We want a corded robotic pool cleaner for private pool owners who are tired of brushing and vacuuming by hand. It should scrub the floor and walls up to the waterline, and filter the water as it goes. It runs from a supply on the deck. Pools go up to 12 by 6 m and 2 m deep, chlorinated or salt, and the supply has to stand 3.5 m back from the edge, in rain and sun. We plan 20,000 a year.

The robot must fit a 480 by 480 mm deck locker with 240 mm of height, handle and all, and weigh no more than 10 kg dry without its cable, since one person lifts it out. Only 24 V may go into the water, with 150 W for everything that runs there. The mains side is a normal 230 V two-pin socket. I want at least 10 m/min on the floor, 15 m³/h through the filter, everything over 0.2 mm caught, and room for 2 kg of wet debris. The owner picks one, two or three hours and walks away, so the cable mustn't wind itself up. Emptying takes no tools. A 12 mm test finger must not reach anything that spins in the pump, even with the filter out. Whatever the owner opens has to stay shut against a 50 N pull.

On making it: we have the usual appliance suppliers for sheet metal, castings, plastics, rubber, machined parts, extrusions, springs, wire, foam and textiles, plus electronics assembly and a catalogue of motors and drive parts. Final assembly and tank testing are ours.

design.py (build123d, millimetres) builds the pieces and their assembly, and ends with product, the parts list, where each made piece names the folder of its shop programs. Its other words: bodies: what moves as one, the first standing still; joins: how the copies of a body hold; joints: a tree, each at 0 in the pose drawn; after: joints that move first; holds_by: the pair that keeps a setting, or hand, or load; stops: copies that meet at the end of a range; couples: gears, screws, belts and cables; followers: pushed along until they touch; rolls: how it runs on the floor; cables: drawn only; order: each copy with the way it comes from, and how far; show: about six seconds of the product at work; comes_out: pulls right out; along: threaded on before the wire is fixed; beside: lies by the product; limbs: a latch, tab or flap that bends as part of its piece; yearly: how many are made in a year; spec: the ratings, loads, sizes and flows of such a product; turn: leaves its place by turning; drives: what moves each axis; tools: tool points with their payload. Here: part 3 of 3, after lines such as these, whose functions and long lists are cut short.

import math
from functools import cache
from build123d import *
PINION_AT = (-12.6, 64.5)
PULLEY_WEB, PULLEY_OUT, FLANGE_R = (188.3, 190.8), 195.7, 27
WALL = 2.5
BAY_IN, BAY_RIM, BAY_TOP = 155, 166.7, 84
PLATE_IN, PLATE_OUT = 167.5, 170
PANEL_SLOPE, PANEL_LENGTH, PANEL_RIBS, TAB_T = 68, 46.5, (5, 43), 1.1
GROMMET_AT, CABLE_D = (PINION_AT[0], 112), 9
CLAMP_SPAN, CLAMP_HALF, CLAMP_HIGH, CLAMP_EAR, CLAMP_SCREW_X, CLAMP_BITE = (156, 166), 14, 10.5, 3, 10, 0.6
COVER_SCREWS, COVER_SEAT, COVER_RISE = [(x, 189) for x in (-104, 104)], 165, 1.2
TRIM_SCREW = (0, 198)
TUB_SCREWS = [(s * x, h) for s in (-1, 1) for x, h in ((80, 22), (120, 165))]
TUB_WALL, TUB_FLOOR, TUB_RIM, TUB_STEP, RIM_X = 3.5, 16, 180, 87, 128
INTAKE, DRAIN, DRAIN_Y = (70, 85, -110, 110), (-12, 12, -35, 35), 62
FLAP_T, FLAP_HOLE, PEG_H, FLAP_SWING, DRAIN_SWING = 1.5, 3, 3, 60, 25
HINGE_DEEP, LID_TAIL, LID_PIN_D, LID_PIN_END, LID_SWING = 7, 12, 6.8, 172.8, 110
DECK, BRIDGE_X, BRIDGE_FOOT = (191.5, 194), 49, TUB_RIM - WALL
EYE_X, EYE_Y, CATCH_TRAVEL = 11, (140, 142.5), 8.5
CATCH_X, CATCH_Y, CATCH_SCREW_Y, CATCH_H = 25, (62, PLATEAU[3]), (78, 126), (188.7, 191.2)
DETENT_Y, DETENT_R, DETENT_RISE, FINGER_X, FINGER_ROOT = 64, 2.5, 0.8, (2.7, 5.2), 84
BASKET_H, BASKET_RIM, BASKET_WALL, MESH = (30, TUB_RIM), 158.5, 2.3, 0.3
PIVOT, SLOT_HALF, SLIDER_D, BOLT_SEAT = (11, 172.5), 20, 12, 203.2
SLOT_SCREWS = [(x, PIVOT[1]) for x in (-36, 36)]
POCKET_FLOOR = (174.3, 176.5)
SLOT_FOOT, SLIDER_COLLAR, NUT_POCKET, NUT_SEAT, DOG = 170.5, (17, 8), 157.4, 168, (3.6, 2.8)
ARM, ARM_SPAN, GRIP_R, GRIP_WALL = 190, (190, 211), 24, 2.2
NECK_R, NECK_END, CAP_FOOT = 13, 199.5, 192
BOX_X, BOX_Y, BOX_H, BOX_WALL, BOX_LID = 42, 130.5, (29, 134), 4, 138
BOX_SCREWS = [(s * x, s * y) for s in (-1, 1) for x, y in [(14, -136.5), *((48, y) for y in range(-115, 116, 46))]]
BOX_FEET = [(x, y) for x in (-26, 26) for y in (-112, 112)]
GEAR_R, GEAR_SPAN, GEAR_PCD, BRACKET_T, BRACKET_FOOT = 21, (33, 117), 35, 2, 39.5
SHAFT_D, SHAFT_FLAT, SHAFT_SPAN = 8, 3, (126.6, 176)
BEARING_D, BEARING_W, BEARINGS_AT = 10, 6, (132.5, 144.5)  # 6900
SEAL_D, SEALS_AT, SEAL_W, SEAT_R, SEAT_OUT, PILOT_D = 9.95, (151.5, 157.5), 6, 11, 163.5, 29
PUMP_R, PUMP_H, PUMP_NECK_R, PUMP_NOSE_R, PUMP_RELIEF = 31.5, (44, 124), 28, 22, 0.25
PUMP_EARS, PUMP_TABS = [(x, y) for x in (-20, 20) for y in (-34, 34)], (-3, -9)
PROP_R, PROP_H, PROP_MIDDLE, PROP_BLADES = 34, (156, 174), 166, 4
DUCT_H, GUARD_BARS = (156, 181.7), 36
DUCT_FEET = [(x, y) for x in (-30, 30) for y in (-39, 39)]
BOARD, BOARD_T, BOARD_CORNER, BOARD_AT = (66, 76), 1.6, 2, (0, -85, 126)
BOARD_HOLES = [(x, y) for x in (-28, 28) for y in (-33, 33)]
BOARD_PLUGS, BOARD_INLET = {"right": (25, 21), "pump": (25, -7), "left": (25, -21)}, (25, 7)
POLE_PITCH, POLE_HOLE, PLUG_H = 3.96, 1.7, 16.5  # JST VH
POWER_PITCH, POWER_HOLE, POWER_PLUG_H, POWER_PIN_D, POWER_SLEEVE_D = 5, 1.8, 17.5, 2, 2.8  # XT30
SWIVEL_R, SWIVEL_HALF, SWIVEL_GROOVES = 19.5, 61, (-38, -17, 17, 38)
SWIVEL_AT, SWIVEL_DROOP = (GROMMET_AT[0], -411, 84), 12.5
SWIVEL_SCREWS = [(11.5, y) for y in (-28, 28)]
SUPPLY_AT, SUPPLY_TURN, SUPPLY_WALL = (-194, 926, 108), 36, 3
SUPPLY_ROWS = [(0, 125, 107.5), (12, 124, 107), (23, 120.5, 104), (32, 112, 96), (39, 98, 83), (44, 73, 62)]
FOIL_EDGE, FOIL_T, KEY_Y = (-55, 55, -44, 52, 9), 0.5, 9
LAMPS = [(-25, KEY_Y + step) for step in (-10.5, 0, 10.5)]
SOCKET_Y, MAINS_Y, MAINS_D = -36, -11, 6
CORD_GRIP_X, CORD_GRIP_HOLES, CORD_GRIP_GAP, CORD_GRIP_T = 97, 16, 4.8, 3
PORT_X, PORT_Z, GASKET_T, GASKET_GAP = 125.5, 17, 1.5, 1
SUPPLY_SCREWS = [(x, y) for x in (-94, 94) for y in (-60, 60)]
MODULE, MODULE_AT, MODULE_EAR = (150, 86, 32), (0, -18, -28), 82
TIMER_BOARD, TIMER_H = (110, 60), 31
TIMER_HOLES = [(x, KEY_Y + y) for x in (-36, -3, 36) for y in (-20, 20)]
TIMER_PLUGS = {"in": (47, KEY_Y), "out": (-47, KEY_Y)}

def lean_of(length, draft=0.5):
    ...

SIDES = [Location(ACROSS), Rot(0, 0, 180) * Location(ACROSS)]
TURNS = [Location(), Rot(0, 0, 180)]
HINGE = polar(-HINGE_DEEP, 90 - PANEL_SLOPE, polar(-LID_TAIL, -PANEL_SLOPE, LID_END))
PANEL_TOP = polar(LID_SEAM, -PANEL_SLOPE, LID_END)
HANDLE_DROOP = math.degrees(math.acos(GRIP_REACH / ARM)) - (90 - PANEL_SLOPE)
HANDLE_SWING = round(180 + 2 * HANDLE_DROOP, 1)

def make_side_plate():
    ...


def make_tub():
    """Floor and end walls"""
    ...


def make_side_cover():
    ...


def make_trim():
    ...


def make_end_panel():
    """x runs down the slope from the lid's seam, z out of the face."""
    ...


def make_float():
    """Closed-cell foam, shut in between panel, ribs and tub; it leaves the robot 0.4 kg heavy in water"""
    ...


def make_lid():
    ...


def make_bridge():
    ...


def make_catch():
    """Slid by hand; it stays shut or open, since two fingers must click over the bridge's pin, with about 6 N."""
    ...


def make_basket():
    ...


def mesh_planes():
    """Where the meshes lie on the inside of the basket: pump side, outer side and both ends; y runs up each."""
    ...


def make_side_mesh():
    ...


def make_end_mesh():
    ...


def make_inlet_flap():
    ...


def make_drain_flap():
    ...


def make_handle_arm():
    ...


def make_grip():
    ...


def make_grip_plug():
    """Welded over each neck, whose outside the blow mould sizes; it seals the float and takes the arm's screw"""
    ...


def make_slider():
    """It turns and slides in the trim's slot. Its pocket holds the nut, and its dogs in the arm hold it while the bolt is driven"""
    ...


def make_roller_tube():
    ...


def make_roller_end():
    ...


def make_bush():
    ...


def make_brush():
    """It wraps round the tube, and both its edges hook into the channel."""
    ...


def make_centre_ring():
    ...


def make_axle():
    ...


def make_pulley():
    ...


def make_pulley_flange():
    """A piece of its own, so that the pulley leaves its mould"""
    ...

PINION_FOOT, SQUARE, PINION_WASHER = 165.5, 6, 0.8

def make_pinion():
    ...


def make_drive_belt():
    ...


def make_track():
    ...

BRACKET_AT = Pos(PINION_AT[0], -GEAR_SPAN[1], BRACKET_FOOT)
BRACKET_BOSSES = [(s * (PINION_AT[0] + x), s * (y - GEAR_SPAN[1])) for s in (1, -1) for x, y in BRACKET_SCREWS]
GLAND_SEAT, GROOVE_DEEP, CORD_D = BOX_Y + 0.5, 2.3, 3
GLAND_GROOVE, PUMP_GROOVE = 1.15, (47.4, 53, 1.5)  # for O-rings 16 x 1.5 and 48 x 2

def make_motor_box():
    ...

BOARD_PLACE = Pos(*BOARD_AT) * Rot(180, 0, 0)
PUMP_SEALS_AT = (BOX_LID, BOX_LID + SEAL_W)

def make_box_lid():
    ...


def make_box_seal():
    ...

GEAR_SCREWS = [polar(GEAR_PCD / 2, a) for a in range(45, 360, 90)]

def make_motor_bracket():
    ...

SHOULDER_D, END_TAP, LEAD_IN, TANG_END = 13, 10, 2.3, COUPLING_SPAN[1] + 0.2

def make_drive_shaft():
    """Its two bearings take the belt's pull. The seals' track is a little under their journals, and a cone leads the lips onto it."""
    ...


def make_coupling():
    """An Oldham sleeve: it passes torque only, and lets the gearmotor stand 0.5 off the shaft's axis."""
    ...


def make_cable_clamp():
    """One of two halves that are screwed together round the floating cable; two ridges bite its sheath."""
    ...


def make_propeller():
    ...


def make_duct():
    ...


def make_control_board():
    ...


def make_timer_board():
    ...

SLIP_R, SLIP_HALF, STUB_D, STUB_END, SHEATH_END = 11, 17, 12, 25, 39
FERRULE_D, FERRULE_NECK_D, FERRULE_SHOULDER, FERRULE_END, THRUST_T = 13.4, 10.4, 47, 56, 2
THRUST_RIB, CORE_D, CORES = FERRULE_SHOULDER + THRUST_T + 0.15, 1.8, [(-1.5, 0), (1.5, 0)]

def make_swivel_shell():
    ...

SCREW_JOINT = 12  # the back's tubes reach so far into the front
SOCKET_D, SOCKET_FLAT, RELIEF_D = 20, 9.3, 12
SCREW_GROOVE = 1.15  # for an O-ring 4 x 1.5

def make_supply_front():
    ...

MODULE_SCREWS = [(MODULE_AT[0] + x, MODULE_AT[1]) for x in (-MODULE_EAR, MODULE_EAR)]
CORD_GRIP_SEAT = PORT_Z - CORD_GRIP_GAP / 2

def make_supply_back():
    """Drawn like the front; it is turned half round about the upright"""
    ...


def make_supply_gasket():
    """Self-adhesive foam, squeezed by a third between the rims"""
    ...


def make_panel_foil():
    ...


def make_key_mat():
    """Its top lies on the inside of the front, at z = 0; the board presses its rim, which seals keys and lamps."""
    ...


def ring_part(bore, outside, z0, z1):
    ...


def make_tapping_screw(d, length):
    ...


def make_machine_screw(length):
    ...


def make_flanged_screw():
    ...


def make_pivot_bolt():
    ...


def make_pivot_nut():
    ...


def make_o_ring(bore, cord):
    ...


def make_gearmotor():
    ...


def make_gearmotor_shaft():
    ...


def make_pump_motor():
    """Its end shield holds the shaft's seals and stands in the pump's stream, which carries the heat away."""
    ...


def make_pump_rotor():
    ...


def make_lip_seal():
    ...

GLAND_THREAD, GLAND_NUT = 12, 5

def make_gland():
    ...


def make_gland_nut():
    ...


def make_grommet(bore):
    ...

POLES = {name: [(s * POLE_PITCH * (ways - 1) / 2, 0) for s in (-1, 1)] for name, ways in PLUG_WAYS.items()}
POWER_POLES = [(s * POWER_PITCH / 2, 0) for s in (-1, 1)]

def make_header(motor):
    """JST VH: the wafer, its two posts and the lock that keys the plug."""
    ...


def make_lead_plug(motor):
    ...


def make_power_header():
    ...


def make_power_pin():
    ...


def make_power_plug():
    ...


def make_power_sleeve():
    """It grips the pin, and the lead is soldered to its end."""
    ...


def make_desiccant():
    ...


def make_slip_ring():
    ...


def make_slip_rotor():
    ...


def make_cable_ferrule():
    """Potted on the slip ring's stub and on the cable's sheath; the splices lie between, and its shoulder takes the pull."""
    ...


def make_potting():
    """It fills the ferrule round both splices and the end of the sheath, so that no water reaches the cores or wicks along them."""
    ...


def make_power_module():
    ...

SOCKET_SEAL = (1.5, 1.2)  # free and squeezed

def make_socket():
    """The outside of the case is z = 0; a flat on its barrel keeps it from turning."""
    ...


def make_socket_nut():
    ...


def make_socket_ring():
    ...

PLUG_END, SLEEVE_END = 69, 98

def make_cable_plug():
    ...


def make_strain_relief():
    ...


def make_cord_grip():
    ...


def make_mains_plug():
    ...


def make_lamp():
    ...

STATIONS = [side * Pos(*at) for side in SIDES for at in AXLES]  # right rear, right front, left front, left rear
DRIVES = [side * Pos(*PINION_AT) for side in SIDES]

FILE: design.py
ARMS = [SIDES[0] * Pos(*PIVOT) * Rot(0, 0, 180 + HANDLE_DROOP), SIDES[1] * Pos(-PIVOT[0], PIVOT[1]) * Rot(0, 0, -HANDLE_DROOP)]
PANELS = [turn * Pos(PANEL_TOP[0], 0, PANEL_TOP[1]) * Rot(0, PANEL_SLOPE, 0) for turn in TURNS]
SWIVEL = Pos(*SWIVEL_AT) * Rot(SWIVEL_DROOP, 0, 0)
SWIVEL_HALVES = [SWIVEL * Rot(0, turn, 0) for turn in (90, 270)]
SLIP = SWIVEL * Rot(90, 0, 0)
SUPPLY = Pos(*SUPPLY_AT) * Rot(0, 0, SUPPLY_TURN) * Rot(90, 0, 0)
SOCKET = SUPPLY * Pos(-PORT_X, SOCKET_Y, -PORT_Z) * Rot(0, -90, 0) * Rot(0, 0, 90)
RELIEF = SUPPLY * Pos(PORT_X, MAINS_Y, -PORT_Z) * Rot(0, 90, 0)
MAINS_PLUG = SUPPLY * Pos(40, 18 - SUPPLY_AT[2], -250) * Rot(0, -90, 0)
OVER = Rot(180, 0, 0)
HEADERS = {motor: BOARD_PLACE * Pos(*at, BOARD_T) * Rot(0, 0, 90) for motor, at in BOARD_PLUGS.items()}
POWER_HEADERS = [BOARD_PLACE * Pos(*BOARD_INLET, BOARD_T) * Rot(0, 0, 270), *(SUPPLY * Pos(*at, TIMER_H) * OVER * Rot(0, 0, 270) for at in TIMER_PLUGS.values())]
CLAMP_HALVES = [Pos(GROMMET_AT[0], -sum(CLAMP_SPAN) / 2, GROMMET_AT[1]) * Rot(0, turn, 0) for turn in (90, 270)]
CORD_GRIP = SUPPLY * Pos(CORD_GRIP_X, MAINS_Y, -CORD_GRIP_SEAT)

if __name__ == "__main__":
    side_plate, side_cover, trim, end_panel, foam, lid, catch = make_side_plate(), make_side_cover(), make_trim(), make_end_panel(), make_float(), make_lid(), make_catch()
    basket, side_mesh, end_mesh, inlet_flap, drain_flap = make_basket(), make_side_mesh(), make_end_mesh(), make_inlet_flap(), make_drain_flap()
    arm, grip_plug, slider, swivel_shell, ferrule = make_handle_arm(), make_grip_plug(), make_slider(), make_swivel_shell(), make_cable_ferrule()
    tube, roller_end, bush, brush, ring, axle = make_roller_tube(), make_roller_end(), make_bush(), make_brush(), make_centre_ring(), make_axle()
    pulley, flange, pinion, belt, track = make_pulley(), make_pulley_flange(), make_pinion(), make_drive_belt(), make_track()
    bracket, shaft, gearmotor, gear_shaft, seal = make_motor_bracket(), make_drive_shaft(), make_gearmotor(), make_gearmotor_shaft(), make_lip_seal()
    coupling, clamp, potting, thrust_washer = make_coupling(), make_cable_clamp(), make_potting(), ring_part(10.5, 20, 0, THRUST_T)
    outer_ring, inner_ring, spacer = ring_part(17, 2 * SEAT_R, 0, BEARING_W), ring_part(BEARING_D, 13.8, 0, BEARING_W), ring_part(18, 2 * SEAT_R - 0.1, BEARINGS_AT[0] + BEARING_W, BEARINGS_AT[1])
    shim, pinion_washer, screw_seal = ring_part(16, 22, 0, 1), ring_part(4.3, 9, 0, PINION_WASHER), make_o_ring(4, 1.5)
    header, lead_plug, power_header, power_plug, lamp = make_header("right"), make_lead_plug("right"), make_power_header(), make_power_plug(), make_lamp()
    power_pin, power_sleeve = make_power_pin(), make_power_sleeve()
    st29x9, st29x13, st35x9, st35x13, st35x16, st42x13, st42x16 = (make_tapping_screw(*size) for size in ((2.9, 9.5), (2.9, 13), (3.5, 9.5), (3.5, 13), (3.5, 16), (4.2, 13), (4.2, 16)))
    m4x8, flanged_screw, pivot_bolt, pivot_nut = make_machine_screw(8), make_flanged_screw(), make_pivot_bolt(), make_pivot_nut()
    face = SUPPLY_ROWS[-1][0]
    assembly = Compound(children=[
        Location() * make_tub(),  # Tub-1
        *[side * side_plate for side in SIDES],  # Side plate
        *[side * side_cover for side in SIDES],  # Side cover
        *[side * trim for side in SIDES],  # Trim
        *[place * end_panel for place in PANELS],  # End panel
        *[place * foam for place in PANELS],  # Float
        *[turn * lid for turn in TURNS],  # Lid
        Location() * make_bridge(),  # Bridge-1
        *[turn * catch for turn in TURNS],  # Catch
        *[turn * Pos(x, y, DECK[1] + 0.2) * flanged_screw for turn in TURNS for x in (-CATCH_X, CATCH_X) for y in CATCH_SCREW_Y],  # Catch screw
        *[turn * basket for turn in TURNS],  # Basket
        *[turn * Location(wall) * side_mesh for turn in TURNS for wall in mesh_planes()[:2]],  # Side mesh
        *[turn * Location(wall) * end_mesh for turn in TURNS for wall in mesh_planes()[2:]],  # End mesh
        *[turn * Pos(0, 0, BASKET_H[0] + BASKET_WALL) * inlet_flap for turn in TURNS],  # Inlet flap
        *[turn * Pos(0, DRAIN_Y, TUB_FLOOR - FLAP_T) * drain_flap for turn in TURNS],  # Drain flap
        SIDES[0] * Pos(*GROMMET_AT, PLATE_OUT) * make_grommet(CABLE_D + 0.2),  # Grommet-1
        SIDES[1] * Pos(*GROMMET_AT, PLATE_OUT) * make_grommet(0),  # Blind grommet-1
        *[side * Pos(x, h, PLATE_OUT if h > TUB_STEP else BAY_IN + WALL) * st35x13 for side in SIDES for x, h in TUB_SCREWS],  # Plate screw
        *[side * Pos(*at, COVER_SEAT - WALL) * OVER * st35x13 for side in SIDES for at in COVER_SCREWS],  # Cover screw
        *[side * Pos(*at, z) * st35x16 for side in SIDES for at, z in ((TRIM_SCREW, 173), *((at, POCKET_FLOOR[1]) for at in SLOT_SCREWS))],  # Trim screw
        *[place * arm for place in ARMS],  # Handle arm
        ARMS[0] * Pos(ARM, 0) * make_grip(),  # Grip-1
        *[place * Pos(ARM, 0) * grip_plug for place in ARMS],  # Grip plug
        *[place * slider for place in ARMS],  # Slider
        *[place * Pos(0, 0, BOLT_SEAT) * pivot_bolt for place in ARMS],  # Pivot bolt
        *[place * Pos(0, 0, NUT_SEAT) * OVER * pivot_nut for place in ARMS],  # Pivot nut
        *[place * Pos(ARM, 0, NECK_END + 2 * WALL) * st42x16 for place in ARMS],  # Grip screw
        *[place * tube for place in STATIONS],  # Roller tube
        *[place * roller_end for place in STATIONS],  # Roller end
        *[place * brush for place in STATIONS],  # Brush
        *[place * bush for place in STATIONS],  # Bush
        *[place * ring for place in STATIONS[:2]],  # Centre ring
        *[place * axle for place in STATIONS[:2]],  # Axle
        *[place * pulley for place in STATIONS],  # Pulley
        *[place * flange for place in STATIONS],  # Pulley flange
        *[place * Pos(0, 0, PULLEY_WEB[1] + 2) * st42x16 for place in STATIONS],  # Pulley screw
        *[side * belt for side in SIDES],  # Drive belt
        *[side * track for side in SIDES],  # Track
        *[place * pinion for place in DRIVES],  # Pinion
        *[place * Pos(0, 0, SHAFT_SPAN[1]) * pinion_washer for place in DRIVES],  # Pinion washer
        *[place * Pos(0, 0, SHAFT_SPAN[1] + PINION_WASHER) * m4x8 for place in DRIVES],  # Pinion screw
        Location() * make_motor_box(),  # Motor box-1
        Location() * make_box_lid(),  # Box lid-1

        Pos(0, 0, BOX_H[1] - GROOVE_DEEP / 2) * make_box_seal(),  # Box seal-1
        *[Pos(*at, BOX_LID) * st35x13 for at in BOX_SCREWS],  # Box screw
        *[Pos(*at, TUB_FLOOR) * OVER * st42x13 for at in BOX_FEET],  # Foot screw
        *[turn * BRACKET_AT * bracket for turn in TURNS],  # Motor bracket
        *[Pos(*at, BRACKET_FOOT + BRACKET_T) * st35x9 for at in BRACKET_BOSSES],  # Bracket screw
        *[place * gearmotor for place in DRIVES],  # Gearmotor
        *[place * gear_shaft for place in DRIVES],  # Gearmotor shaft
        *[place * Pos(*at, GEAR_SPAN[1] + BRACKET_T) * m4x8 for place in DRIVES for at in GEAR_SCREWS],  # Gearmotor screw
        *[place * shaft for place in DRIVES],  # Drive shaft
        *[place * coupling for place in DRIVES],  # Coupling
        *[place * Pos(0, 0, z) * outer_ring for place in DRIVES for z in BEARINGS_AT],  # Bearing outer ring
        *[place * Pos(0, 0, z) * inner_ring for place in DRIVES for z in BEARINGS_AT],  # Bearing inner ring
        *[place * spacer for place in DRIVES],  # Bearing spacer
        *[place * Pos(0, 0, SEALS_AT[0] - 1) * shim for place in DRIVES],  # Bearing shim
        *[place * seal for place in [*(drive * Pos(0, 0, z) for drive in DRIVES for z in SEALS_AT), *(Pos(0, 0, z) for z in PUMP_SEALS_AT)]],  # Lip seal
        SIDES[0] * Pos(*GROMMET_AT, GLAND_SEAT) * make_gland(),  # Gland-1
        SIDES[0] * Pos(*GROMMET_AT, GLAND_SEAT - GLAND_GROOVE / 2) * make_o_ring(16, 1.5),  # Gland seal-1
        SIDES[0] * Pos(*GROMMET_AT, BOX_Y - BOX_WALL - lean_of(BOX_H[1] - GROMMET_AT[1] + 11, 1) - GLAND_NUT) * make_gland_nut(),  # Gland nut-1
        *[half * clamp for half in CLAMP_HALVES],  # Cable clamp
        *[half * Pos(CLAMP_SCREW_X, 0, CLAMP_EAR) * st29x13 for half in CLAMP_HALVES],  # Clamp screw
        Location() * make_pump_motor(),  # Pump motor-1
        Pos(0, 0, BOX_H[1] + PUMP_GROOVE[2] / 2) * make_o_ring(48, 2),  # Pump seal-1
        Location() * make_pump_rotor(),  # Pump rotor-1
        *[Pos(*at, PUMP_H[1] - 3) * OVER * st42x13 for at in PUMP_EARS],  # Pump screw
        Location() * make_propeller(),  # Propeller-1
        Pos(0, 0, PROP_H[1]) * m4x8,  # Propeller screw-1
        Location() * make_duct(),  # Duct-1
        *[Pos(*at, DUCT_H[0] + WALL) * st35x13 for at in DUCT_FEET],  # Duct screw
        BOARD_PLACE * make_control_board(),  # Control board-1
        *[BOARD_PLACE * Pos(*at, BOARD_T) * st29x9 for at in BOARD_HOLES],  # Board screw
        *[HEADERS[motor] * header for motor in ("right", "left")],  # Header
        *[HEADERS[motor] * lead_plug for motor in ("right", "left")],  # Lead plug
        HEADERS["pump"] * make_header("pump"),  # Pump header-1
        HEADERS["pump"] * make_lead_plug("pump"),  # Pump plug-1
        *[place * power_header for place in POWER_HEADERS],  # Power header
        *[place * power_plug for place in POWER_HEADERS],  # Power plug
        *[place * Pos(*pole) * power_pin for place in POWER_HEADERS for pole in POWER_POLES],  # Power pin
        *[place * Pos(*pole) * power_sleeve for place in POWER_HEADERS for pole in POWER_POLES],  # Power sleeve
        Pos(0, 85, BOX_H[1]) * make_desiccant(),  # Desiccant bag-1
        *[half * swivel_shell for half in SWIVEL_HALVES],  # Swivel shell
        *[half * Pos(*at, WALL) * st29x13 for half in SWIVEL_HALVES for at in SWIVEL_SCREWS],  # Swivel screw
        SLIP * make_slip_ring(),  # Slip ring-1
        SLIP * make_slip_rotor(),  # Slip ring rotor-1
        *[SLIP * end * ferrule for end in (OVER, Location())],  # Cable ferrule
        *[SLIP * end * potting for end in (OVER, Location())],  # Potting
        *[SLIP * end * Pos(0, 0, FERRULE_SHOULDER) * thrust_washer for end in (OVER, Location())],  # Thrust washer
        SUPPLY * make_supply_front(),  # Supply front-1
        SUPPLY * Rot(0, 180, 0) * make_supply_back(),  # Supply back-1
        SUPPLY * Pos(0, 0, -GASKET_GAP / 2) * make_supply_gasket(),  # Supply gasket-1
        *[SUPPLY * Pos(*at, SCREW_JOINT - SCREW_GROOVE / 2) * screw_seal for at in SUPPLY_SCREWS],  # Screw seal
        *[SUPPLY * Pos(*at, SCREW_JOINT - 3.5) * OVER * st35x16 for at in SUPPLY_SCREWS],  # Supply screw
        SUPPLY * Pos(*MODULE_AT) * make_power_module(),  # Power module-1
        *[SUPPLY * Pos(*at, MODULE_AT[2] + 2) * st35x9 for at in MODULE_SCREWS],  # Module screw
        SUPPLY * Pos(0, 0, TIMER_H) * make_timer_board(),  # Timer board-1
        *[SUPPLY * Pos(*at, TIMER_H) * OVER * st29x9 for at in TIMER_HOLES],  # Timer screw
        *[SUPPLY * Pos(*at, TIMER_H + BOARD_T) * lamp for at in LAMPS],  # Lamp
        SUPPLY * Pos(0, 0, face - SUPPLY_WALL) * make_key_mat(),  # Key mat-1
        SUPPLY * Pos(0, 0, face - FOIL_T) * make_panel_foil(),  # Panel foil-1
        SOCKET * make_socket(),  # Socket-1
        SOCKET * make_socket_ring(),  # Socket ring-1
        SOCKET * Pos(0, 0, (SOCKET_SEAL[1] - SOCKET_SEAL[0]) / 2) * ring_part(SOCKET_D, 26, 0, SOCKET_SEAL[0]),  # Socket seal-1
        SOCKET * Pos(0, 0, -SUPPLY_WALL - lean_of(PORT_Z + 12, 0.6)) * make_socket_nut(),  # Socket nut-1
        SOCKET * make_cable_plug(),  # Cable plug-1
        RELIEF * make_strain_relief(),  # Strain relief-1
        CORD_GRIP * make_cord_grip(),  # Cord grip-1
        *[CORD_GRIP * Pos(0, s * CORD_GRIP_HOLES / 2, CORD_GRIP_T) * st29x13 for s in (-1, 1)],  # Cord screw
        MAINS_PLUG * make_mains_plug(),  # Mains plug-1
    ])


# ======== The product

def copies(name, *numbers):
    return [f"{name}-{n}" for n in numbers]


def made(name, material, finish, **more):
    return {name: {"folder": name.lower().replace(" ", "_"), "material": material, "finish": finish, **more}}


def bought(name, what, material, finish, grams=None, **more):
    return {name: {"bought": what, "material": material, "finish": finish, **({"grams": grams} if grams else {}), **more}}


def screws(size, *names):
    return {name: {"bought": size, "material": STAINLESS, "finish": "stainless steel"} for name in names}


def thread(d, pitch, start, end, male=False):
    return {"male": male, "d": d, "pitch": pitch, "from": list(start), "to": list(end)}


def point(place, *at):
    return [round(v, 2) for v in (place * Pos(*at)).position]


def way(place, *direction):
    return [round(v, 4) for v in (place * Pos(*direction)).position - place.position]


def through(place, *stops, body="frame"):
    """Points of a cable, each a place and a direction."""
    return [[body, point(place, *at), way(place, *Vector(direction).normalized())] for at, direction in stops]


def put(names, direction=None, travel=60, **more):
    return {"put": [names] if isinstance(names, str) else names, **({"from": list(direction), "travel": travel} if direction else {}), **more}


def group(name, *steps):
    return {"group": name, "steps": list(steps)}


STAINLESS, BLACK, GREY, WHITE, CREAM, YELLOW = "stainless steel 316", "#141516 plastic", "#8b9594 plastic", "#e4e3dd plastic", "#e6dfbd plastic", "#e8c21e plastic"
UP, DOWN, RIGHT, LEFT, AHEAD, BEHIND = (0, 0, 1), (0, 0, -1), (0, -1, 0), (0, 1, 0), (1, 0, 0), (-1, 0, 0)
OUT = {1: RIGHT, 2: LEFT}
IN = {1: LEFT, 2: RIGHT}
SIDE_NAMES, CATCH_SIDES, ENDS = {1: "right", 2: "left"}, {1: "left", 2: "right"}, {1: "front", 2: "rear"}
HALVES = {1: "right rear", 2: "right front", 3: "left front", 4: "left rear"}
SIDE_OF = {1: 1, 2: 1, 3: 2, 4: 2}
FRONT, BACK = way(SUPPLY, 0, 0, 1), way(SUPPLY, 0, 0, -1)
GEARMOTOR = "DC gear motor 24 V 20 W, 42 mm, 40:1, 110 rpm"
PUMP_MOTOR = "DC pump motor 24 V 100 W, 63 mm, 2800 rpm, two ball bearings, stainless shaft and wetted end shield"
SLIP_RING = "sealed slip ring 22 mm, 2 ways, 30 V 15 A"
POWER_HEADER, POWER_PLUG = "Amass XT30UPB-M header, 15 A", "Amass XT30U-F plug, 15 A"
SOCKET_UNIT = "panel socket IP68, 2 poles, keyed, 16 A, with its ring"


def pair(plug, *ends):
    """The red and the black lead of a motor's plug or of a power plug, each through its own stops."""
    header, poles, high = (HEADERS[plug], POLES[plug], PLUG_H) if isinstance(plug, str) else (plug, POWER_POLES[::-1], POWER_PLUG_H)
    return [{"d": CORE_D, "finish": f"{colour} plastic", "through": through(header, ((*pole, high), UP)) + stops} for colour, pole, stops in zip(("red", "black"), poles, ends)]


HERE = Location()
CORES_AT = GLAND_THREAD + 2 - GLAND_SEAT
TABS = [PINION_AT[0] + x for x in (-6, 6)]
TAB_Y, TAB_H = GEAR_SPAN[0] + 6, PINION_AT[1] + 22
# Rails. Mains 230 V, 1.2 A: plug, cord, strain relief and cord grip to the power module, which has the fuse; class II, so there is no earth.
# 24 V, 10 A, and 15 A for 5 s: power module to the timer board; its 16 A relay, which the power key or the timer drops, is the stop and cuts all drives.
# From there: socket and plug (16 A), floating cable (2 x 1.5 mm2), slip ring (15 A), lead, clamp and gland to the control board's J2 (XT30, 15 A).
# The drives draw 6.2 A at their ratings, 9.2 A with both gearmotors at their peak, and 12.5 A with the pump at its peak too.
# 5 V, 20 mA: a regulator on each board, for the timer with its two keys and three lamps, and for the pump's comparator.
# 3.3 V, 10 mA: the control board's microcontroller, its thermistor, the amplifier U8 of the pump's shunt, and the accelerometer U6, which tells floor, slope and wall and which end climbs.
# Right gearmotor, 1 A, limited to 2.5 A: bridge U3, plug J1. Left gearmotor: bridge U4, plug J4. A shunt on each bridge tells a stall.
# Pump motor, 4.2 A, limited to 7.5 A by comparator U7, which chops with a fixed off-time: transistor Q1 with its shunt, three-way plug J3. The motors' leads are 1 mm2. There are no brakes or encoders.
# Heat. The pump motor's 19 W leave by its wetted nose, at about 1.2 K/W. The module loses 10 W at 150 W, and its case stays under 70 C on a 30 C day.
# The floating cable is 16 m long and all of it turns with the slip ring's rotor; a short length is drawn, at rest
cables = [
    {"d": CABLE_D, "finish": "#3f9bd6 plastic", "through": through(HERE, ((GROMMET_AT[0], CORES_AT, GROMMET_AT[1]), RIGHT), ((GROMMET_AT[0], -176, GROMMET_AT[1]), RIGHT), ((GROMMET_AT[0], -253, 112), (0, -1, -0.06)))
     + through(SLIP, ((0, 0, -SWIVEL_HALF - 4), UP), ((0, 0, -SHEATH_END), UP))},
    {"d": CABLE_D, "finish": "#3f9bd6 plastic", "through": through(SLIP, ((0, 0, SHEATH_END), UP), body="swivel") + through(SLIP, ((0, 0, SWIVEL_HALF + 4), UP))
     + through(HERE, ((-20, -570, 50), (-0.2, -1, -0.2)), ((-70, -620, 15), (-1, 0, -0.2)), ((-108, -470, 5), (-0.1, 1, 0)), ((-148, -265, 5), (-0.3, 1, 0)),
               ((-212, -130, 5), (-0.35, 1, 0)), ((-440, 600, 5), (0, 1, 0)))
     + through(SOCKET, ((-36, 0, SLEEVE_END + 75), (0.7, 0, -1)), ((0, 0, SLEEVE_END), DOWN), ((0, 0, PLUG_END - 12), DOWN))},
    {"d": MAINS_D, "finish": "black rubber", "through": through(SUPPLY, ((MODULE[0] / 2, MAINS_Y, -PORT_Z), AHEAD), ((114, MAINS_Y, -PORT_Z), AHEAD), ((150, MAINS_Y, -PORT_Z), AHEAD), ((175, MAINS_Y - 9, -55), (0, -0.3, -1)), ((134, -72, -110), (-0.7, -0.7, -1)))
     + through(MAINS_PLUG, ((0, 0, -20), UP), ((0, 0, 0), UP))},
    *({"d": CORE_D, "finish": f"{colour} plastic", "through": through(SLIP * end, ((*at, STUB_END), UP), ((*at, SHEATH_END), UP), body=body)}
      for end, body in ((OVER, "frame"), (HERE, "swivel")) for colour, at in zip(("red", "black"), CORES)),
    # Leads that go from one half of a housing to the other lie in a loop, so they are plugged while the box's lid or the supply's front is held clear
    *pair("right", *(through(HERE, ((28, -104 - 4 * k, 64), DOWN), ((30, -88, 51 - 4 * k), LEFT), ((30, -72 + 4 * k, 64), UP), ((6, -70 + 4 * k, 88), BEHIND),
                             ((x, -53, TAB_H), LEFT), ((x, -TAB_Y, TAB_H), LEFT)) for k, x in enumerate(TABS))),
    *pair(POWER_HEADERS[0], *(through(HERE, ((12, -90 - 4 * k, 94), BEHIND), ((-20, -89 - 3 * k, 94), BEHIND), ((-32 - 3 * k, -78, 97), (0, 1, 0.4)), ((-23, -69 + 3 * k, 104), (1, 0, 0.5)),
                                      ((GROMMET_AT[0] + x, -78, 110), (0, -1, 0.2)), ((GROMMET_AT[0] + x, CORES_AT, GROMMET_AT[1]), RIGHT)) for k, (x, _) in enumerate(CORES))),
    *pair("pump", *(through(HERE, ((10, -73 - 4 * k, 96), (-1, 0.4, 0)), ((x, -37, 96.5), LEFT)) for k, x in enumerate(PUMP_TABS))),
    *pair("left", *(through(HERE, ((31, -45, 92 - 3 * k), (0.2, 1, 0)), ((34.7, -12, 94 - 3 * k), LEFT), ((34.7, 64, 94 - 3 * k), LEFT), ((20 + 5 * k, 79 - 5 * k, 92 - 2 * k), BEHIND),
                            ((6 + 9 * k, 64, 89), RIGHT), ((-x, TAB_Y, TAB_H), RIGHT)) for k, x in enumerate(TABS[::-1]))),
    *pair(POWER_HEADERS[1], *(through(SUPPLY, ((44.7, KEY_Y + side, 7.8), (-1, 0, -1)), ((39, KEY_Y + side, 5.5), BEHIND), ((side - 8, 34, 5.5), LEFT), ((20, 56 - side, -6), AHEAD),
                                      ((47 - side, 36, -15), RIGHT), ((47 - side, MODULE_AT[1] + MODULE[1] / 2, -15), RIGHT)) for side in (2, -2))),
    *pair(POWER_HEADERS[2], *(through(SUPPLY, ((-49.3, KEY_Y + side, 7.8), (-1, 0, -1)), ((-55, KEY_Y + side, 5.5), BEHIND), ((side - 72, 34, 5.5), LEFT), ((-84, 48 + side, 0), (-1, 0, -0.4)),
                                      ((-96 - side, 34, -6), RIGHT), ((-96 - side, -22, -PORT_Z), RIGHT), ((16 - PORT_X, SOCKET_Y + side, -PORT_Z), BEHIND)) for side in (2, -2))),
]

# The covers are screwed on from inside before the baskets go in; a lid that is put aside is swung open on its hinge
LIDS_OPEN = {"Lid-1": [160, 0, 140], "Lid-2": [-160, 0, 140]}
CATCHES_BACK = {c: [0, s * CATCH_TRAVEL, 0] for n, s in ((1, -1), (2, 1)) for c in [f"Catch-{n}", *(f"{CATCH_SIDES[n]} finger {k}" for k in (1, 2)), *copies("Catch screw", *range(4 * n - 3, 4 * n + 1))]}
order = [
    *(group(f"gear {n}", put(f"Motor bracket-{n}"), put([f"Gearmotor-{n}", f"Gearmotor shaft-{n}"], IN[n], 70), put(copies("Gearmotor screw", *range(4 * n - 3, 4 * n + 1)), OUT[n], 25)) for n in OUT),
    *(group(f"shaft {n}", put(f"Drive shaft-{n}"), put([f"Bearing inner ring-{2 * n - 1}", f"Bearing outer ring-{2 * n - 1}"], IN[n]), put(f"Bearing spacer-{n}", OUT[n]),
            put([f"Bearing inner ring-{2 * n}", f"Bearing outer ring-{2 * n}"], OUT[n])) for n in OUT),
    group("control", put("Control board-1"), put([*copies("Header", 1, 2), "Pump header-1", "Power header-1", *copies("Power pin", 1, 2)], DOWN, 20)),
    group("pump", put(["Pump motor-1", "Pump rotor-1"]), put("Lip seal-5", UP), put("Lip seal-6", UP), put("Pump seal-1", UP)),
    group("box lid", put("Box lid-1"), put("@pump", DOWN, 70), put(copies("Pump screw", 1, 2, 3, 4), DOWN, 100),
          put("@control", DOWN, 100), put(copies("Board screw", 1, 2, 3, 4), DOWN, 100), put([*copies("Lead plug", 1, 2), "Pump plug-1", "Power plug-1", *copies("Power sleeve", 1, 2)], DOWN, 100), put("Desiccant bag-1", DOWN, 100)),
    group("motor unit", put("Motor box-1"), put("@gear 1", UP, 110), put("@gear 2", UP, 110), put(copies("Bracket screw", 1, 2, 3, 4), UP, 110),
          *(step for n in OUT for step in (
              put(f"Coupling-{n}", OUT[n]), put(f"@shaft {n}", OUT[n]), put(f"Bearing shim-{n}", OUT[n]), put(f"Lip seal-{2 * n - 1}", OUT[n]), put(f"Lip seal-{2 * n}", OUT[n]))),
          put("Gland seal-1", RIGHT), put("Gland-1", RIGHT), put("Gland nut-1", path=[[0, 12, 0], [0, 0, 50]]),
          put("Box seal-1", UP), put("@box lid", UP, 110), put(copies("Box screw", *range(1, len(BOX_SCREWS) + 1)), UP),
          put("Propeller-1", UP), put("Propeller screw-1", UP), put("Duct-1", UP), put(copies("Duct screw", 1, 2, 3, 4), UP),
          put("Cable clamp-1", AHEAD), put("Cable clamp-2", BEHIND), put("Clamp screw-1", AHEAD), put("Clamp screw-2", BEHIND)),
    # A new brush is slid on; a worn one is unhooked and wrapped in place.
    *(group(f"half {n}", put(f"Roller tube-{n}"), put(f"Brush-{n}", IN[SIDE_OF[n]], 150), put(f"Roller end-{n}", OUT[SIDE_OF[n]])) for n in HALVES),
    *(group(f"roller {n}", put(f"Axle-{n}"), put(f"Centre ring-{n}", RIGHT, 190), put(f"@half {n}", RIGHT, 170), put(f"@half {5 - n}", LEFT, 170)) for n in OUT),
    group("plate 1", put("Side plate-1"), put(copies("Bush", 1, 2), RIGHT), put("Grommet-1", RIGHT)),
    group("plate 2", put("Side plate-2"), put("Blind grommet-1", LEFT)),
    group("bridge", put("Bridge-1"), *(put(f"Catch-{n}", path=[way(TURNS[n - 1], 0, -CATCH_TRAVEL, 0), [0, 0, -60]]) for n in OUT), put(copies("Catch screw", *range(1, 9)), UP)),
    *(group(f"panel {n}", put(f"End panel-{n}"), put(f"Float-{n}", way(PANELS[n - 1], *DOWN), 70)) for n in OUT),
    *(group(f"trim {n}", put(f"Trim-{n}"), put(f"Slider-{n}", IN[n]), put(f"Pivot nut-{n}", IN[n])) for n in OUT),
    # The meshes are welded to the inside of the frame, against which the flow presses them
    *(group(f"basket {n}", put(f"Basket-{n}"),
            *(put(mesh, path=[way(TURNS[n - 1], *inward), [0, 0, 170]]) for mesh, inward in zip(copies("Side mesh", 2 * n - 1, 2 * n) + copies("End mesh", 2 * n - 1, 2 * n), ((2, 0, 0), (-2, 0, 0), (0, -2, 0), (0, 2, 0)))),
            put(f"Inlet flap-{n}", UP, 170)) for n in OUT),
    group("grip", put("Grip-1"), put("Grip plug-1", RIGHT), put("Grip plug-2", LEFT)),
    group("slip ring", put(["Slip ring-1", "Slip ring rotor-1"]),
          *(step for n, end in ((1, DOWN), (2, UP)) for step in (put(f"Cable ferrule-{n}", way(SLIP, *end)), put(f"Potting-{n}", in_place="poured"), put(f"Thrust washer-{n}", way(SLIP, *end))))),
    group("swivel", put("Swivel shell-2"), put("@slip ring", AHEAD), put("Swivel shell-1", AHEAD), put(copies("Swivel screw", 1, 2), AHEAD), put(copies("Swivel screw", 3, 4), BEHIND)),
    group("timer", put("Timer board-1"), put(copies("Lamp", 1, 2, 3), FRONT), put(copies("Power header", 2, 3) + copies("Power pin", 3, 4, 5, 6), BACK)),
    group("front", put("Supply front-1"), put("Panel foil-1", FRONT), put("Key mat-1", BACK), put("@timer", BACK), put(copies("Timer screw", *range(1, len(TIMER_HOLES) + 1)), BACK),
          put(copies("Power plug", 2, 3) + copies("Power sleeve", 3, 4, 5, 6), BACK)),
    group("supply", put("Supply back-1"), put("Socket seal-1", way(SOCKET, *UP)), put(["Socket-1", "Socket ring-1"], way(SOCKET, *UP)), put("Socket nut-1", path=[way(SOCKET, 0, 0, -14), way(SUPPLY, 0, 0, 60)]),
          put("Strain relief-1", way(RELIEF, *UP)), put("Power module-1", FRONT), put(copies("Module screw", 1, 2), FRONT),
          put("Cord grip-1", FRONT), put(copies("Cord screw", 1, 2), FRONT), put("Supply gasket-1", FRONT), put(copies("Screw seal", 1, 2, 3, 4), FRONT),
          put("@front", FRONT), put(copies("Supply screw", 1, 2, 3, 4), BACK, 80), put("Cable plug-1", way(SOCKET, *UP))),
    put("Tub-1"), put(copies("Drain flap", 1, 2), DOWN, 20), put("@motor unit", UP, 190), put(copies("Foot screw", 1, 2, 3, 4), DOWN, 30),
    put("@plate 1", RIGHT), put(copies("Plate screw", 1, 2, 3, 4), RIGHT),
    put("@panel 1", path=[[0, 5, 0], [80, 0, 0]]), put("@panel 2", path=[[0, 5, 0], [-80, 0, 0]]),
    put("@roller 1", path=[[0, 40, 0], [-100, 0, 0]]), put("@roller 2", path=[[0, 40, 0], [100, 0, 0]]),
    # The chassis lies on its right plate. The left one goes on without its bushes, which then centre the rollers.
    put("@plate 2", LEFT), put(copies("Plate screw", 5, 6, 7, 8), LEFT), put(copies("Bush", 3, 4), LEFT),
    put("@bridge", UP), put(copies("Lid", 1, 2), UP, aside=CATCHES_BACK),
    *(step for n in OUT for ends in [(2 * n - 1, 2 * n)] for step in (
        put(copies("Pulley", *ends), OUT[n]), put(f"Drive belt-{n}", OUT[n]), put(f"Pinion-{n}", OUT[n]), put(f"Pinion washer-{n}", OUT[n]), put(f"Pinion screw-{n}", OUT[n]), put(f"Track-{n}", OUT[n]),
        put(copies("Pulley flange", *ends), OUT[n]), put(copies("Pulley screw", *ends), OUT[n]), put(f"Side cover-{n}", OUT[n]),
        put(copies("Cover screw", *ends), path=[[0, 120 * IN[n][1], 0], [0, 0, 40]], aside=LIDS_OPEN),
        put(f"@trim {n}", OUT[n]), put(copies("Trim screw", 3 * n - 2, 3 * n - 1, 3 * n), OUT[n]), put(f"Handle arm-{n}", OUT[n]), put(f"Pivot bolt-{n}", OUT[n]),
        *([put("@grip", path=[[0, 14, 0], [-80, 0, 30]])] if n == 1 else []), put(f"Grip screw-{n}", OUT[n]))),
    *(put(f"@basket {n}", UP, 190, aside=LIDS_OPEN) for n in OUT),
    put("@swivel", UP), put("@supply", UP), put("Mains plug-1", UP),
]

product = {
    "name": "Robotic pool cleaner",
    "yearly": 20000,
    "pieces": {
        **made("Tub", "ABS", BLACK), **made("Side plate", "ASA", BLACK), **made("Side cover", "ASA", BLACK), **made("Trim", "ASA", BLACK),
        **made("End panel", "ASA", GREY), **made("Float", "foam", "black foam"), **made("Lid", "ASA", GREY), **made("Bridge", "ASA", "#55595c plastic"),
        **made("Catch", "acetal (POM)", BLACK),
        **made("Basket", "PP", "#ece9dc plastic"), **made("Side mesh", "fabric", "light grey fabric"), **made("End mesh", "fabric", "light grey fabric"),
        **made("Inlet flap", "rubber EPDM", "black rubber"), **made("Drain flap", "rubber EPDM", "black rubber"),
        **made("Handle arm", "ASA", BLACK), **made("Grip", "HDPE", GREY), **made("Grip plug", "HDPE", GREY), **made("Slider", "acetal (POM)", BLACK),
        **made("Roller tube", "acetal (POM)", BLACK), **made("Roller end", "acetal (POM)", CREAM), **made("Brush", "rubber EPDM", "black rubber"), **made("Bush", "HDPE", CREAM),
        **made("Centre ring", "acetal (POM)", WHITE), **made("Axle", STAINLESS, "stainless steel"),
        **made("Pulley", "acetal (POM)", WHITE), **made("Pulley flange", "acetal (POM)", WHITE), **made("Pinion", "acetal (POM)", WHITE),
        **made("Motor box", "PBT-GF30", BLACK), **made("Box lid", "PBT-GF30", BLACK), **made("Motor bracket", "galvanised steel DX51D", "zinc steel"), **made("Drive shaft", STAINLESS, "stainless steel"),
        **made("Coupling", "sintered steel", "steel"), **made("Cable clamp", "acetal (POM)", BLACK),
        **made("Propeller", "PP-GF30", BLACK), **made("Duct", "PP-GF30", BLACK), **made("Control board", "FR4", "green"), **made("Timer board", "FR4", "green"),
        **made("Swivel shell", "ASA", WHITE), **made("Cable ferrule", STAINLESS, "stainless steel"), **made("Supply front", "PC-ABS V0", WHITE), **made("Supply back", "PC-ABS V0", WHITE),
        **made("Key mat", "silicone", "black rubber"), **made("Panel foil", "PET", "#66789a plastic"), **made("Supply gasket", "foam", "white foam"),
        # With 7 teeth in mesh on the pinion the belt bears about 130 N running and 290 N at a stall; the drive pulls 93 N rated and 232 N at its peak.
        **bought("Drive belt", "timing belt 162XL037, polyurethane with aramid cords", "TPU", "black rubber", 8),
        **bought("Track", "timing belt 15 T10-750, polyurethane", "TPU", "#dccb8c plastic", 50),
        **bought("Gearmotor", GEARMOTOR, "steel", "zinc steel", 585, threads=[thread(4, 0.7, (*at, GEAR_SPAN[1]), (*at, GEAR_SPAN[1] - 9)) for at in GEAR_SCREWS]),
        **bought("Gearmotor shaft", GEARMOTOR, "steel", "steel", 15),
        **bought("Pump motor", PUMP_MOTOR, "steel", "blackened steel", 900),
        **bought("Pump rotor", PUMP_MOTOR, STAINLESS, "stainless steel", 400, threads=[thread(4, 0.7, (0, 0, PROP_H[1] - 2), (0, 0, PROP_H[1] - 2 - END_TAP))]),
        "Bearing outer ring": {"bought": "BEARING 6900"}, "Bearing inner ring": {"bought": "BEARING 6900"},
        **bought("Bearing shim", "shim ring DIN 988 16 x 22 x 1", "steel", "steel", 1.4), **bought("Bearing spacer", "spacer ring 18 x 21.9 x 6", "steel", "steel", 6),
        **bought("Lip seal", "shaft seal 10 x 22 x 6, NBR with a ribbed skin, stainless spring", "rubber NBR", "black rubber", 3),
        **bought("Box seal", "O-ring 208 x 3, NBR", "rubber NBR", "black rubber", 6),
        **bought("Gland seal", "ORING 16x1.5", "rubber NBR", "black rubber"), **bought("Screw seal", "ORING 4x1.5", "rubber NBR", "black rubber"),
        **bought("Pump seal", "ORING 48x2", "rubber NBR", "black rubber"),
        **bought("Gland", "cable gland M16 x 1.5 for cables of 5 to 10 mm, long thread, IP68", "PA6", BLACK, 8, threads=[thread(16, 1.5, (0, 0, 0), (0, 0, -GLAND_THREAD), True)]),
        **bought("Gland nut", "gland lock nut M16 x 1.5", "PA6", BLACK, 1, threads=[thread(16, 1.5, (0, 0, 0), (0, 0, GLAND_NUT))]),
        **bought("Grommet", "grommet 9 x 16 x 2.5", "rubber EPDM", "black rubber", 2), **bought("Blind grommet", "blind grommet 16 x 2.5", "rubber EPDM", "black rubber", 2),
        **bought("Header", "JST B2P-VH header, 10 A", "PA6", WHITE, 1), **bought("Lead plug", "JST VHR-2N plug, 10 A", "PA6", WHITE, 1),
        **bought("Pump header", "JST B2P3-VH header, three ways with two posts, 10 A", "PA6", WHITE, 1), **bought("Pump plug", "JST VHR-3N plug, 10 A", "PA6", WHITE, 1),
        **bought("Power header", POWER_HEADER, "PA6", YELLOW), **bought("Power pin", POWER_HEADER, "brass", "brass"),
        **bought("Power plug", POWER_PLUG, "PA6", YELLOW), **bought("Power sleeve", POWER_PLUG, "brass", "brass"),
        **bought("Desiccant bag", "silica gel bag 15 g, self-adhesive", "card", "#d9c9a3 paint", 15),
        **bought("Slip ring", SLIP_RING, "PC", BLACK, 25), **bought("Slip ring rotor", SLIP_RING, "PC", BLACK, 15),
        **bought("Potting", "two-part polyurethane resin for cable joints under water", "TPU", "#3a2f22 plastic", 2), **bought("Thrust washer", "NYLON M10", "PA6", WHITE),
        **bought("Power module", "potted power supply 230 V to 24 V 240 W, 15 A peak, 94% efficient, IP67, class II, with fuse, current limit and thermal cut-out", "aluminium", "aluminium", 750),
        **bought("Lamp", "LED 3 mm white on a spacer", "acrylic", "white plastic", 0.3),
        **bought("Socket", SOCKET_UNIT, "PA6", BLACK, 15, threads=[thread(20, 1, (0, 0, 22), (0, 0, 16), True), thread(20, 1, (0, 0, 0), (0, 0, -10), True)]),
        **bought("Socket ring", SOCKET_UNIT, "brass", "chrome", 15), **bought("Socket seal", "flat seal 20 x 26 x 1.5", "rubber EPDM", "black rubber", 0.4),
        **bought("Socket nut", "lock nut M20 x 1", "brass", "chrome", 7, threads=[thread(20, 1, (0, 0, 0), (0, 0, -5))]),
        **bought("Cable plug", "cable plug IP68, 2 poles, keyed, 16 A, screw collar and cord grip", "PA6", BLACK, 30, threads=[thread(20, 1, (0, 0, 16.2), (0, 0, 22.2))]),
        **bought("Strain relief", "bend relief, moulded on a 6 mm cord", "rubber", "black rubber", 3), **bought("Cord grip", "cord grip bar, holes 16 apart", "PA6", WHITE, 0.5),
        **bought("Mains plug", "mains plug CEE 7/17, 250 V", "PVC", BLACK, 40),
        **screws("TAPPING 3.5x13", "Plate screw", "Cover screw", "Box screw", "Duct screw"), **screws("TAPPING 3.5x16", "Trim screw", "Supply screw"),
        **screws("TAPPING 3.5x9.5", "Bracket screw", "Module screw"), **screws("TAPPING 4.2x16", "Grip screw", "Pulley screw"), **screws("TAPPING 4.2x13", "Foot screw", "Pump screw"),
        **screws("TAPPING 2.9x9.5", "Board screw", "Timer screw"), **screws("TAPPING 2.9x13", "Swivel screw", "Clamp screw", "Cord screw"),
        **screws("ISO7045 M4x8", "Pinion screw", "Gearmotor screw", "Propeller screw"), **screws("ISO7089 M4", "Pinion washer"),
        **screws("ISO4762 M6x45", "Pivot bolt"), **screws("ISO7040 M6", "Pivot nut"),
        **bought("Catch screw", "flange-head screw for plastics 3 x 8", STAINLESS, "stainless steel", threads=[thread(3, -1.3, (0, 0, 0), (0, 0, -8), True)]),
    },
    "bodies": {
        "frame": ["Tub-1"],
        **{f"{side} drive": [*(f"{piece}-{n}" for piece in ("Gearmotor shaft", "Coupling", "Drive shaft", "Pinion", "Pinion washer", "Pinion screw")), *copies("Bearing inner ring", 2 * n - 1, 2 * n)]
           for n, side in SIDE_NAMES.items()},
        **{half: [f"{piece}-{n}" for piece in ("Roller end", "Roller tube", "Brush", "Pulley", "Pulley flange", "Pulley screw")] for n, half in HALVES.items()},
        "rear ring": ["Axle-1", "Centre ring-1"], "front ring": ["Axle-2", "Centre ring-2"],
        "pump": ["Pump rotor-1", "Propeller-1", "Propeller screw-1"],
        "handle": ["Grip-1", *(f"{piece}-{n}" for piece in ("Handle arm", "Grip plug", "Slider", "Pivot bolt", "Pivot nut", "Grip screw") for n in OUT)],
        "front lid": ["Lid-1"], "rear lid": ["Lid-2"],
        "left catch": ["Catch-1", *copies("Catch screw", 1, 2, 3, 4)], "right catch": ["Catch-2", *copies("Catch screw", 5, 6, 7, 8)],
        **{f"{end} basket": [f"Basket-{n}", f"Inlet flap-{n}", *copies("Side mesh", 2 * n - 1, 2 * n), *copies("End mesh", 2 * n - 1, 2 * n)] for n, end in ENDS.items()},
        "swivel": ["Slip ring rotor-1", "Cable ferrule-2", "Potting-2"],
    },
    "joins": [
        *([f"Side cover-{n}", f"Side plate-{n}", "snap"] for n in OUT),
        *([f"{mesh}-{k}", f"Basket-{SIDE_OF[k]}", "weld"] for mesh in ("Side mesh", "End mesh") for k in HALVES),
        *([f"Inlet flap-{n}", f"Basket-{n}", "snap"] for n in OUT), *([f"Drain flap-{n}", "Tub-1", "snap"] for n in OUT),
        ["Grommet-1", "Side plate-1", "snap"], ["Blind grommet-1", "Side plate-2", "snap"],
        *([f"Grip plug-{n}", "Grip-1", "weld"] for n in OUT),
        *([f"Brush-{n}", f"Roller tube-{n}", "press"] for n in HALVES),  # stretched by 2%, and hooked in the channel
        *([f"Bush-{k}", f"Side plate-{SIDE_OF[k]}", "press"] for k in HALVES),
        *([f"Bearing inner ring-{k}", f"Drive shaft-{SIDE_OF[k]}", "press"] for k in HALVES),  # on journals ground to k5
        # The machine screws are set with thread locker.
        *([f"Pinion screw-{n}", f"Drive shaft-{n}", "glue"] for n in OUT), ["Propeller screw-1", "Pump rotor-1", "glue"],
        *([f"Gearmotor screw-{k}", f"Gearmotor-{(k + 3) // 4}", "glue"] for k in range(1, 9)),
        *([f"Lip seal-{n}", "Motor box-1" if n < 5 else "Pump motor-1", "press"] for n in range(1, 7)),
        # A lead's plug also latches on its header
        *(join for n in OUT for join in ([f"Header-{n}", "Control board-1", "solder"], [f"Lead plug-{n}", f"Header-{n}", "press"])),
        ["Pump header-1", "Control board-1", "solder"], ["Pump plug-1", "Pump header-1", "press"],
        *(join for n in range(1, 7) for join in ([f"Power pin-{n}", "Control board-1" if n < 3 else "Timer board-1", "solder"], [f"Power sleeve-{n}", f"Power pin-{n}", "press"])),
        *([lamp, "Timer board-1", "solder"] for lamp in copies("Lamp", 1, 2, 3)),
        ["Desiccant bag-1", "Box lid-1", "glue"], ["Panel foil-1", "Supply front-1", "glue"], ["Supply gasket-1", "Supply back-1", "glue"],
        ["Strain relief-1", "Supply back-1", "snap"], ["Cable ferrule-1", "Slip ring-1", "crimp"], ["Cable ferrule-2", "Slip ring rotor-1", "crimp"],
        *([f"Potting-{n}", unit, "glue"] for n, unit in ((1, "Slip ring-1"), (2, "Slip ring rotor-1"))),
    ],
    "joints": [
        *({"name": f"{side} drive", "type": "hinge", "on": "frame", "moves": f"{side} drive", "at": point(DRIVES[n - 1], 0, 0, BEARINGS_AT[1]), "axis": LEFT} for n, side in SIDE_NAMES.items()),
        *({"name": half, "type": "hinge", "on": "frame", "moves": half, "at": point(STATIONS[n - 1], 0, 0, PLATE_OUT), "axis": LEFT} for n, half in HALVES.items()),
        *({"name": ring, "type": "hinge", "on": HALVES[n], "moves": ring, "at": point(STATIONS[n - 1], 0, 0, 17), "axis": LEFT} for n, ring in ((1, "rear ring"), (2, "front ring"))),
        {"name": "pump", "type": "hinge", "on": "frame", "moves": "pump", "at": [0, 0, PUMP_H[1]], "axis": UP},
        {"name": "handle", "type": "turn-slide", "on": "frame", "moves": "handle", "at": point(ARMS[0], 0, 0, 175), "axis": AHEAD, "about": LEFT,
         "range": {"slide": [-SLOT_HALF - PIVOT[0], SLOT_HALF - PIVOT[0]], "turn": [0, HANDLE_SWING]}, "after": {"handle.turn": 90}, "holds_by": "hand"},
        *({"name": f"{side} catch", "type": "slide", "on": "frame", "moves": f"{side} catch", "at": point(turn, 0, sum(CATCH_SCREW_Y) / 2, DECK[0]), "axis": way(turn, *RIGHT), "range": [0, CATCH_TRAVEL],
           "holds_by": [f"Catch-{n}", "Bridge-1"]} for (n, side), turn in zip(CATCH_SIDES.items(), TURNS)),
        *({"name": f"{end} lid", "type": "hinge", "on": "frame", "moves": f"{end} lid", "at": point(turn, HINGE[0], -PLATE_OUT + 1, HINGE[1]), "axis": way(turn, *LEFT), "range": [0, LID_SWING],
           "after": {"left catch": CATCH_TRAVEL, "right catch": CATCH_TRAVEL}, "holds_by": "hand"} for end, turn in zip(("front", "rear"), TURNS)),
        *({"name": f"{end} basket", "type": "slide", "on": "frame", "moves": f"{end} basket", "at": point(TURNS[n - 1], 90, 0, TUB_RIM - 5), "axis": UP, "range": [0, 180], "comes_out": True, "holds_by": "hand",
           "after": {"left catch": CATCH_TRAVEL, "right catch": CATCH_TRAVEL, f"{end} lid": LID_SWING}} for n, end in ENDS.items()),
        {"name": "swivel", "type": "hinge", "on": "frame", "moves": "swivel", "at": point(SLIP, 0, 0, 0), "axis": way(SLIP, *UP)},
    ],
    "stops": [
        *({"joint": f"{end} lid", "at": at, "between": [f"Lid-{n}", other]} for n, end in ENDS.items() for at, other in ((0, "Bridge-1"), (LID_SWING, "Tub-1"))),
        *({"joint": f"{end} basket", "at": 0, "between": [f"Basket-{n}", "Tub-1"]} for n, end in ENDS.items()),
        *({"joint": f"{side} catch", "at": at, "between": [f"Catch-{n}", "Bridge-1"]} for n, side in CATCH_SIDES.items() for at in (0, CATCH_TRAVEL)),
    ],

    "limbs": [limb for (n, end), turn in zip(ENDS.items(), TURNS) for limb in (
        {"name": f"{end} inlet", "of": f"Inlet flap-{n}", "box": [[INTAKE[0] - 2, -115, -1], [90, 115, FLAP_T + 1]],
         "at": point(turn, INTAKE[0] - 2, 0, BASKET_H[0] + BASKET_WALL + FLAP_T / 2), "axis": way(turn, *RIGHT), "range": [0, FLAP_SWING]},
        {"name": f"{end} drain", "of": f"Drain flap-{n}", "box": [[DRAIN[0] - 2, -40, -1], [17, 40, FLAP_T + 1]],
         "at": point(turn, DRAIN[0] - 2, DRAIN_Y, TUB_FLOOR - FLAP_T / 2), "axis": way(turn, *LEFT), "range": [0, DRAIN_SWING]})]
    + [{"name": f"{side} finger {k}", "of": f"Catch-{n}", "box": [[min(s, s * (FINGER_X[1] + 1)), CATCH_Y[0], CATCH_H[0] - 1], [max(s, s * (FINGER_X[1] + 1)), FINGER_ROOT - 2, CATCH_H[1] + 1]],
        "at": point(turn, s * sum(FINGER_X) / 2, FINGER_ROOT - 2, sum(CATCH_H) / 2), "axis": [0, 0, s], "range": [0, 5]} for (n, side), turn in zip(CATCH_SIDES.items(), TURNS) for k, s in ((1, 1), (2, -1))],
    "followers": [{"joint": f"{side} finger {k}", "between": [f"Catch-{n}", "Bridge-1"], "toward": -1} for n, side in CATCH_SIDES.items() for k in (1, 2)],
    "couples": [couple for n, side in SIDE_NAMES.items() for couple in (
        {"follows": HALVES[2 * n - 1], "drive": f"{side} drive", "between": [f"Pulley-{2 * n - 1}", f"Pinion-{n}"], "belt": f"Drive belt-{n}"},
        {"follows": HALVES[2 * n], "drive": HALVES[2 * n - 1], "between": [f"Pulley-{2 * n}", f"Pulley-{2 * n - 1}"], "belt": f"Track-{n}"})],
    "rolls": {"along": AHEAD, "wheels": [[half, f"Brush-{n}"] for n, half in HALVES.items()], "driven_by": "right rear"},
    "drives": [
        *({"joint": f"{side} drive", "by": [f"Gearmotor-{n}", f"Gearmotor shaft-{n}"], "rated": 1.2, "peak": 3, "speed": 660} for n, side in SIDE_NAMES.items()),
        {"joint": "pump", "by": ["Pump motor-1", "Pump rotor-1"], "rated": 0.28, "peak": 0.5, "speed": 16800},
    ],
    # The payload is the debris in each basket.
    "tools": [{"on": f"Basket-{n}", "at": point(turn, 78, 0, 60), "payload_kg": 1} for n, turn in zip(OUT, TURNS)],
    "cables": cables,
    "beside": ["Supply back-1", "Mains plug-1"],
    "order": order,
    "show": [
        {"move": {"right drive": 720, "left drive": 720, "pump": 2520, "front inlet": 30, "rear inlet": 30}, "seconds": 1.8, "steady": True},
        {"move": {"right drive": 0, "left drive": 0, "pump": 5040, "swivel": 180}, "seconds": 1.5, "steady": True},
        {"move": {"front inlet": 0, "rear inlet": 0, "handle.turn": 95, "left catch": CATCH_TRAVEL, "right catch": CATCH_TRAVEL}, "seconds": 0.7},
        {"move": {"front lid": LID_SWING, "rear lid": LID_SWING}, "seconds": 0.7},
        {"move": {"front basket": 110}, "seconds": 0.7},
        {"move": {"front basket": 0}, "seconds": 0.5},
        {"move": {"front lid": 0, "rear lid": 0}, "seconds": 0.5},
        {"move": {"handle.turn": 0, "left catch": 0, "right catch": 0}, "seconds": 0.5},
    ],
    # 9 kg for the robot, and 1.5 kg, an estimate, for supply and swivel
    "spec": {"grams": 10500, "volts": 24, "watts": 150,
             "loads": [*({"joint": f"{side} drive", "newton_metres": 3} for side in SIDE_NAMES.values()), *({"joint": f"{end} lid", "newtons": 50} for end in ENDS.values())],
             "flows": [{"of": "water", "bar": 0.03, "in": point(turn, sum(INTAKE[:2]) / 2, 0, TUB_FLOOR + 4), "out": [0, 20, DECK[1]], "open": {f"{end} inlet": FLAP_SWING}, "bore": 8} for end, turn in zip(ENDS.values(), TURNS)]},
}
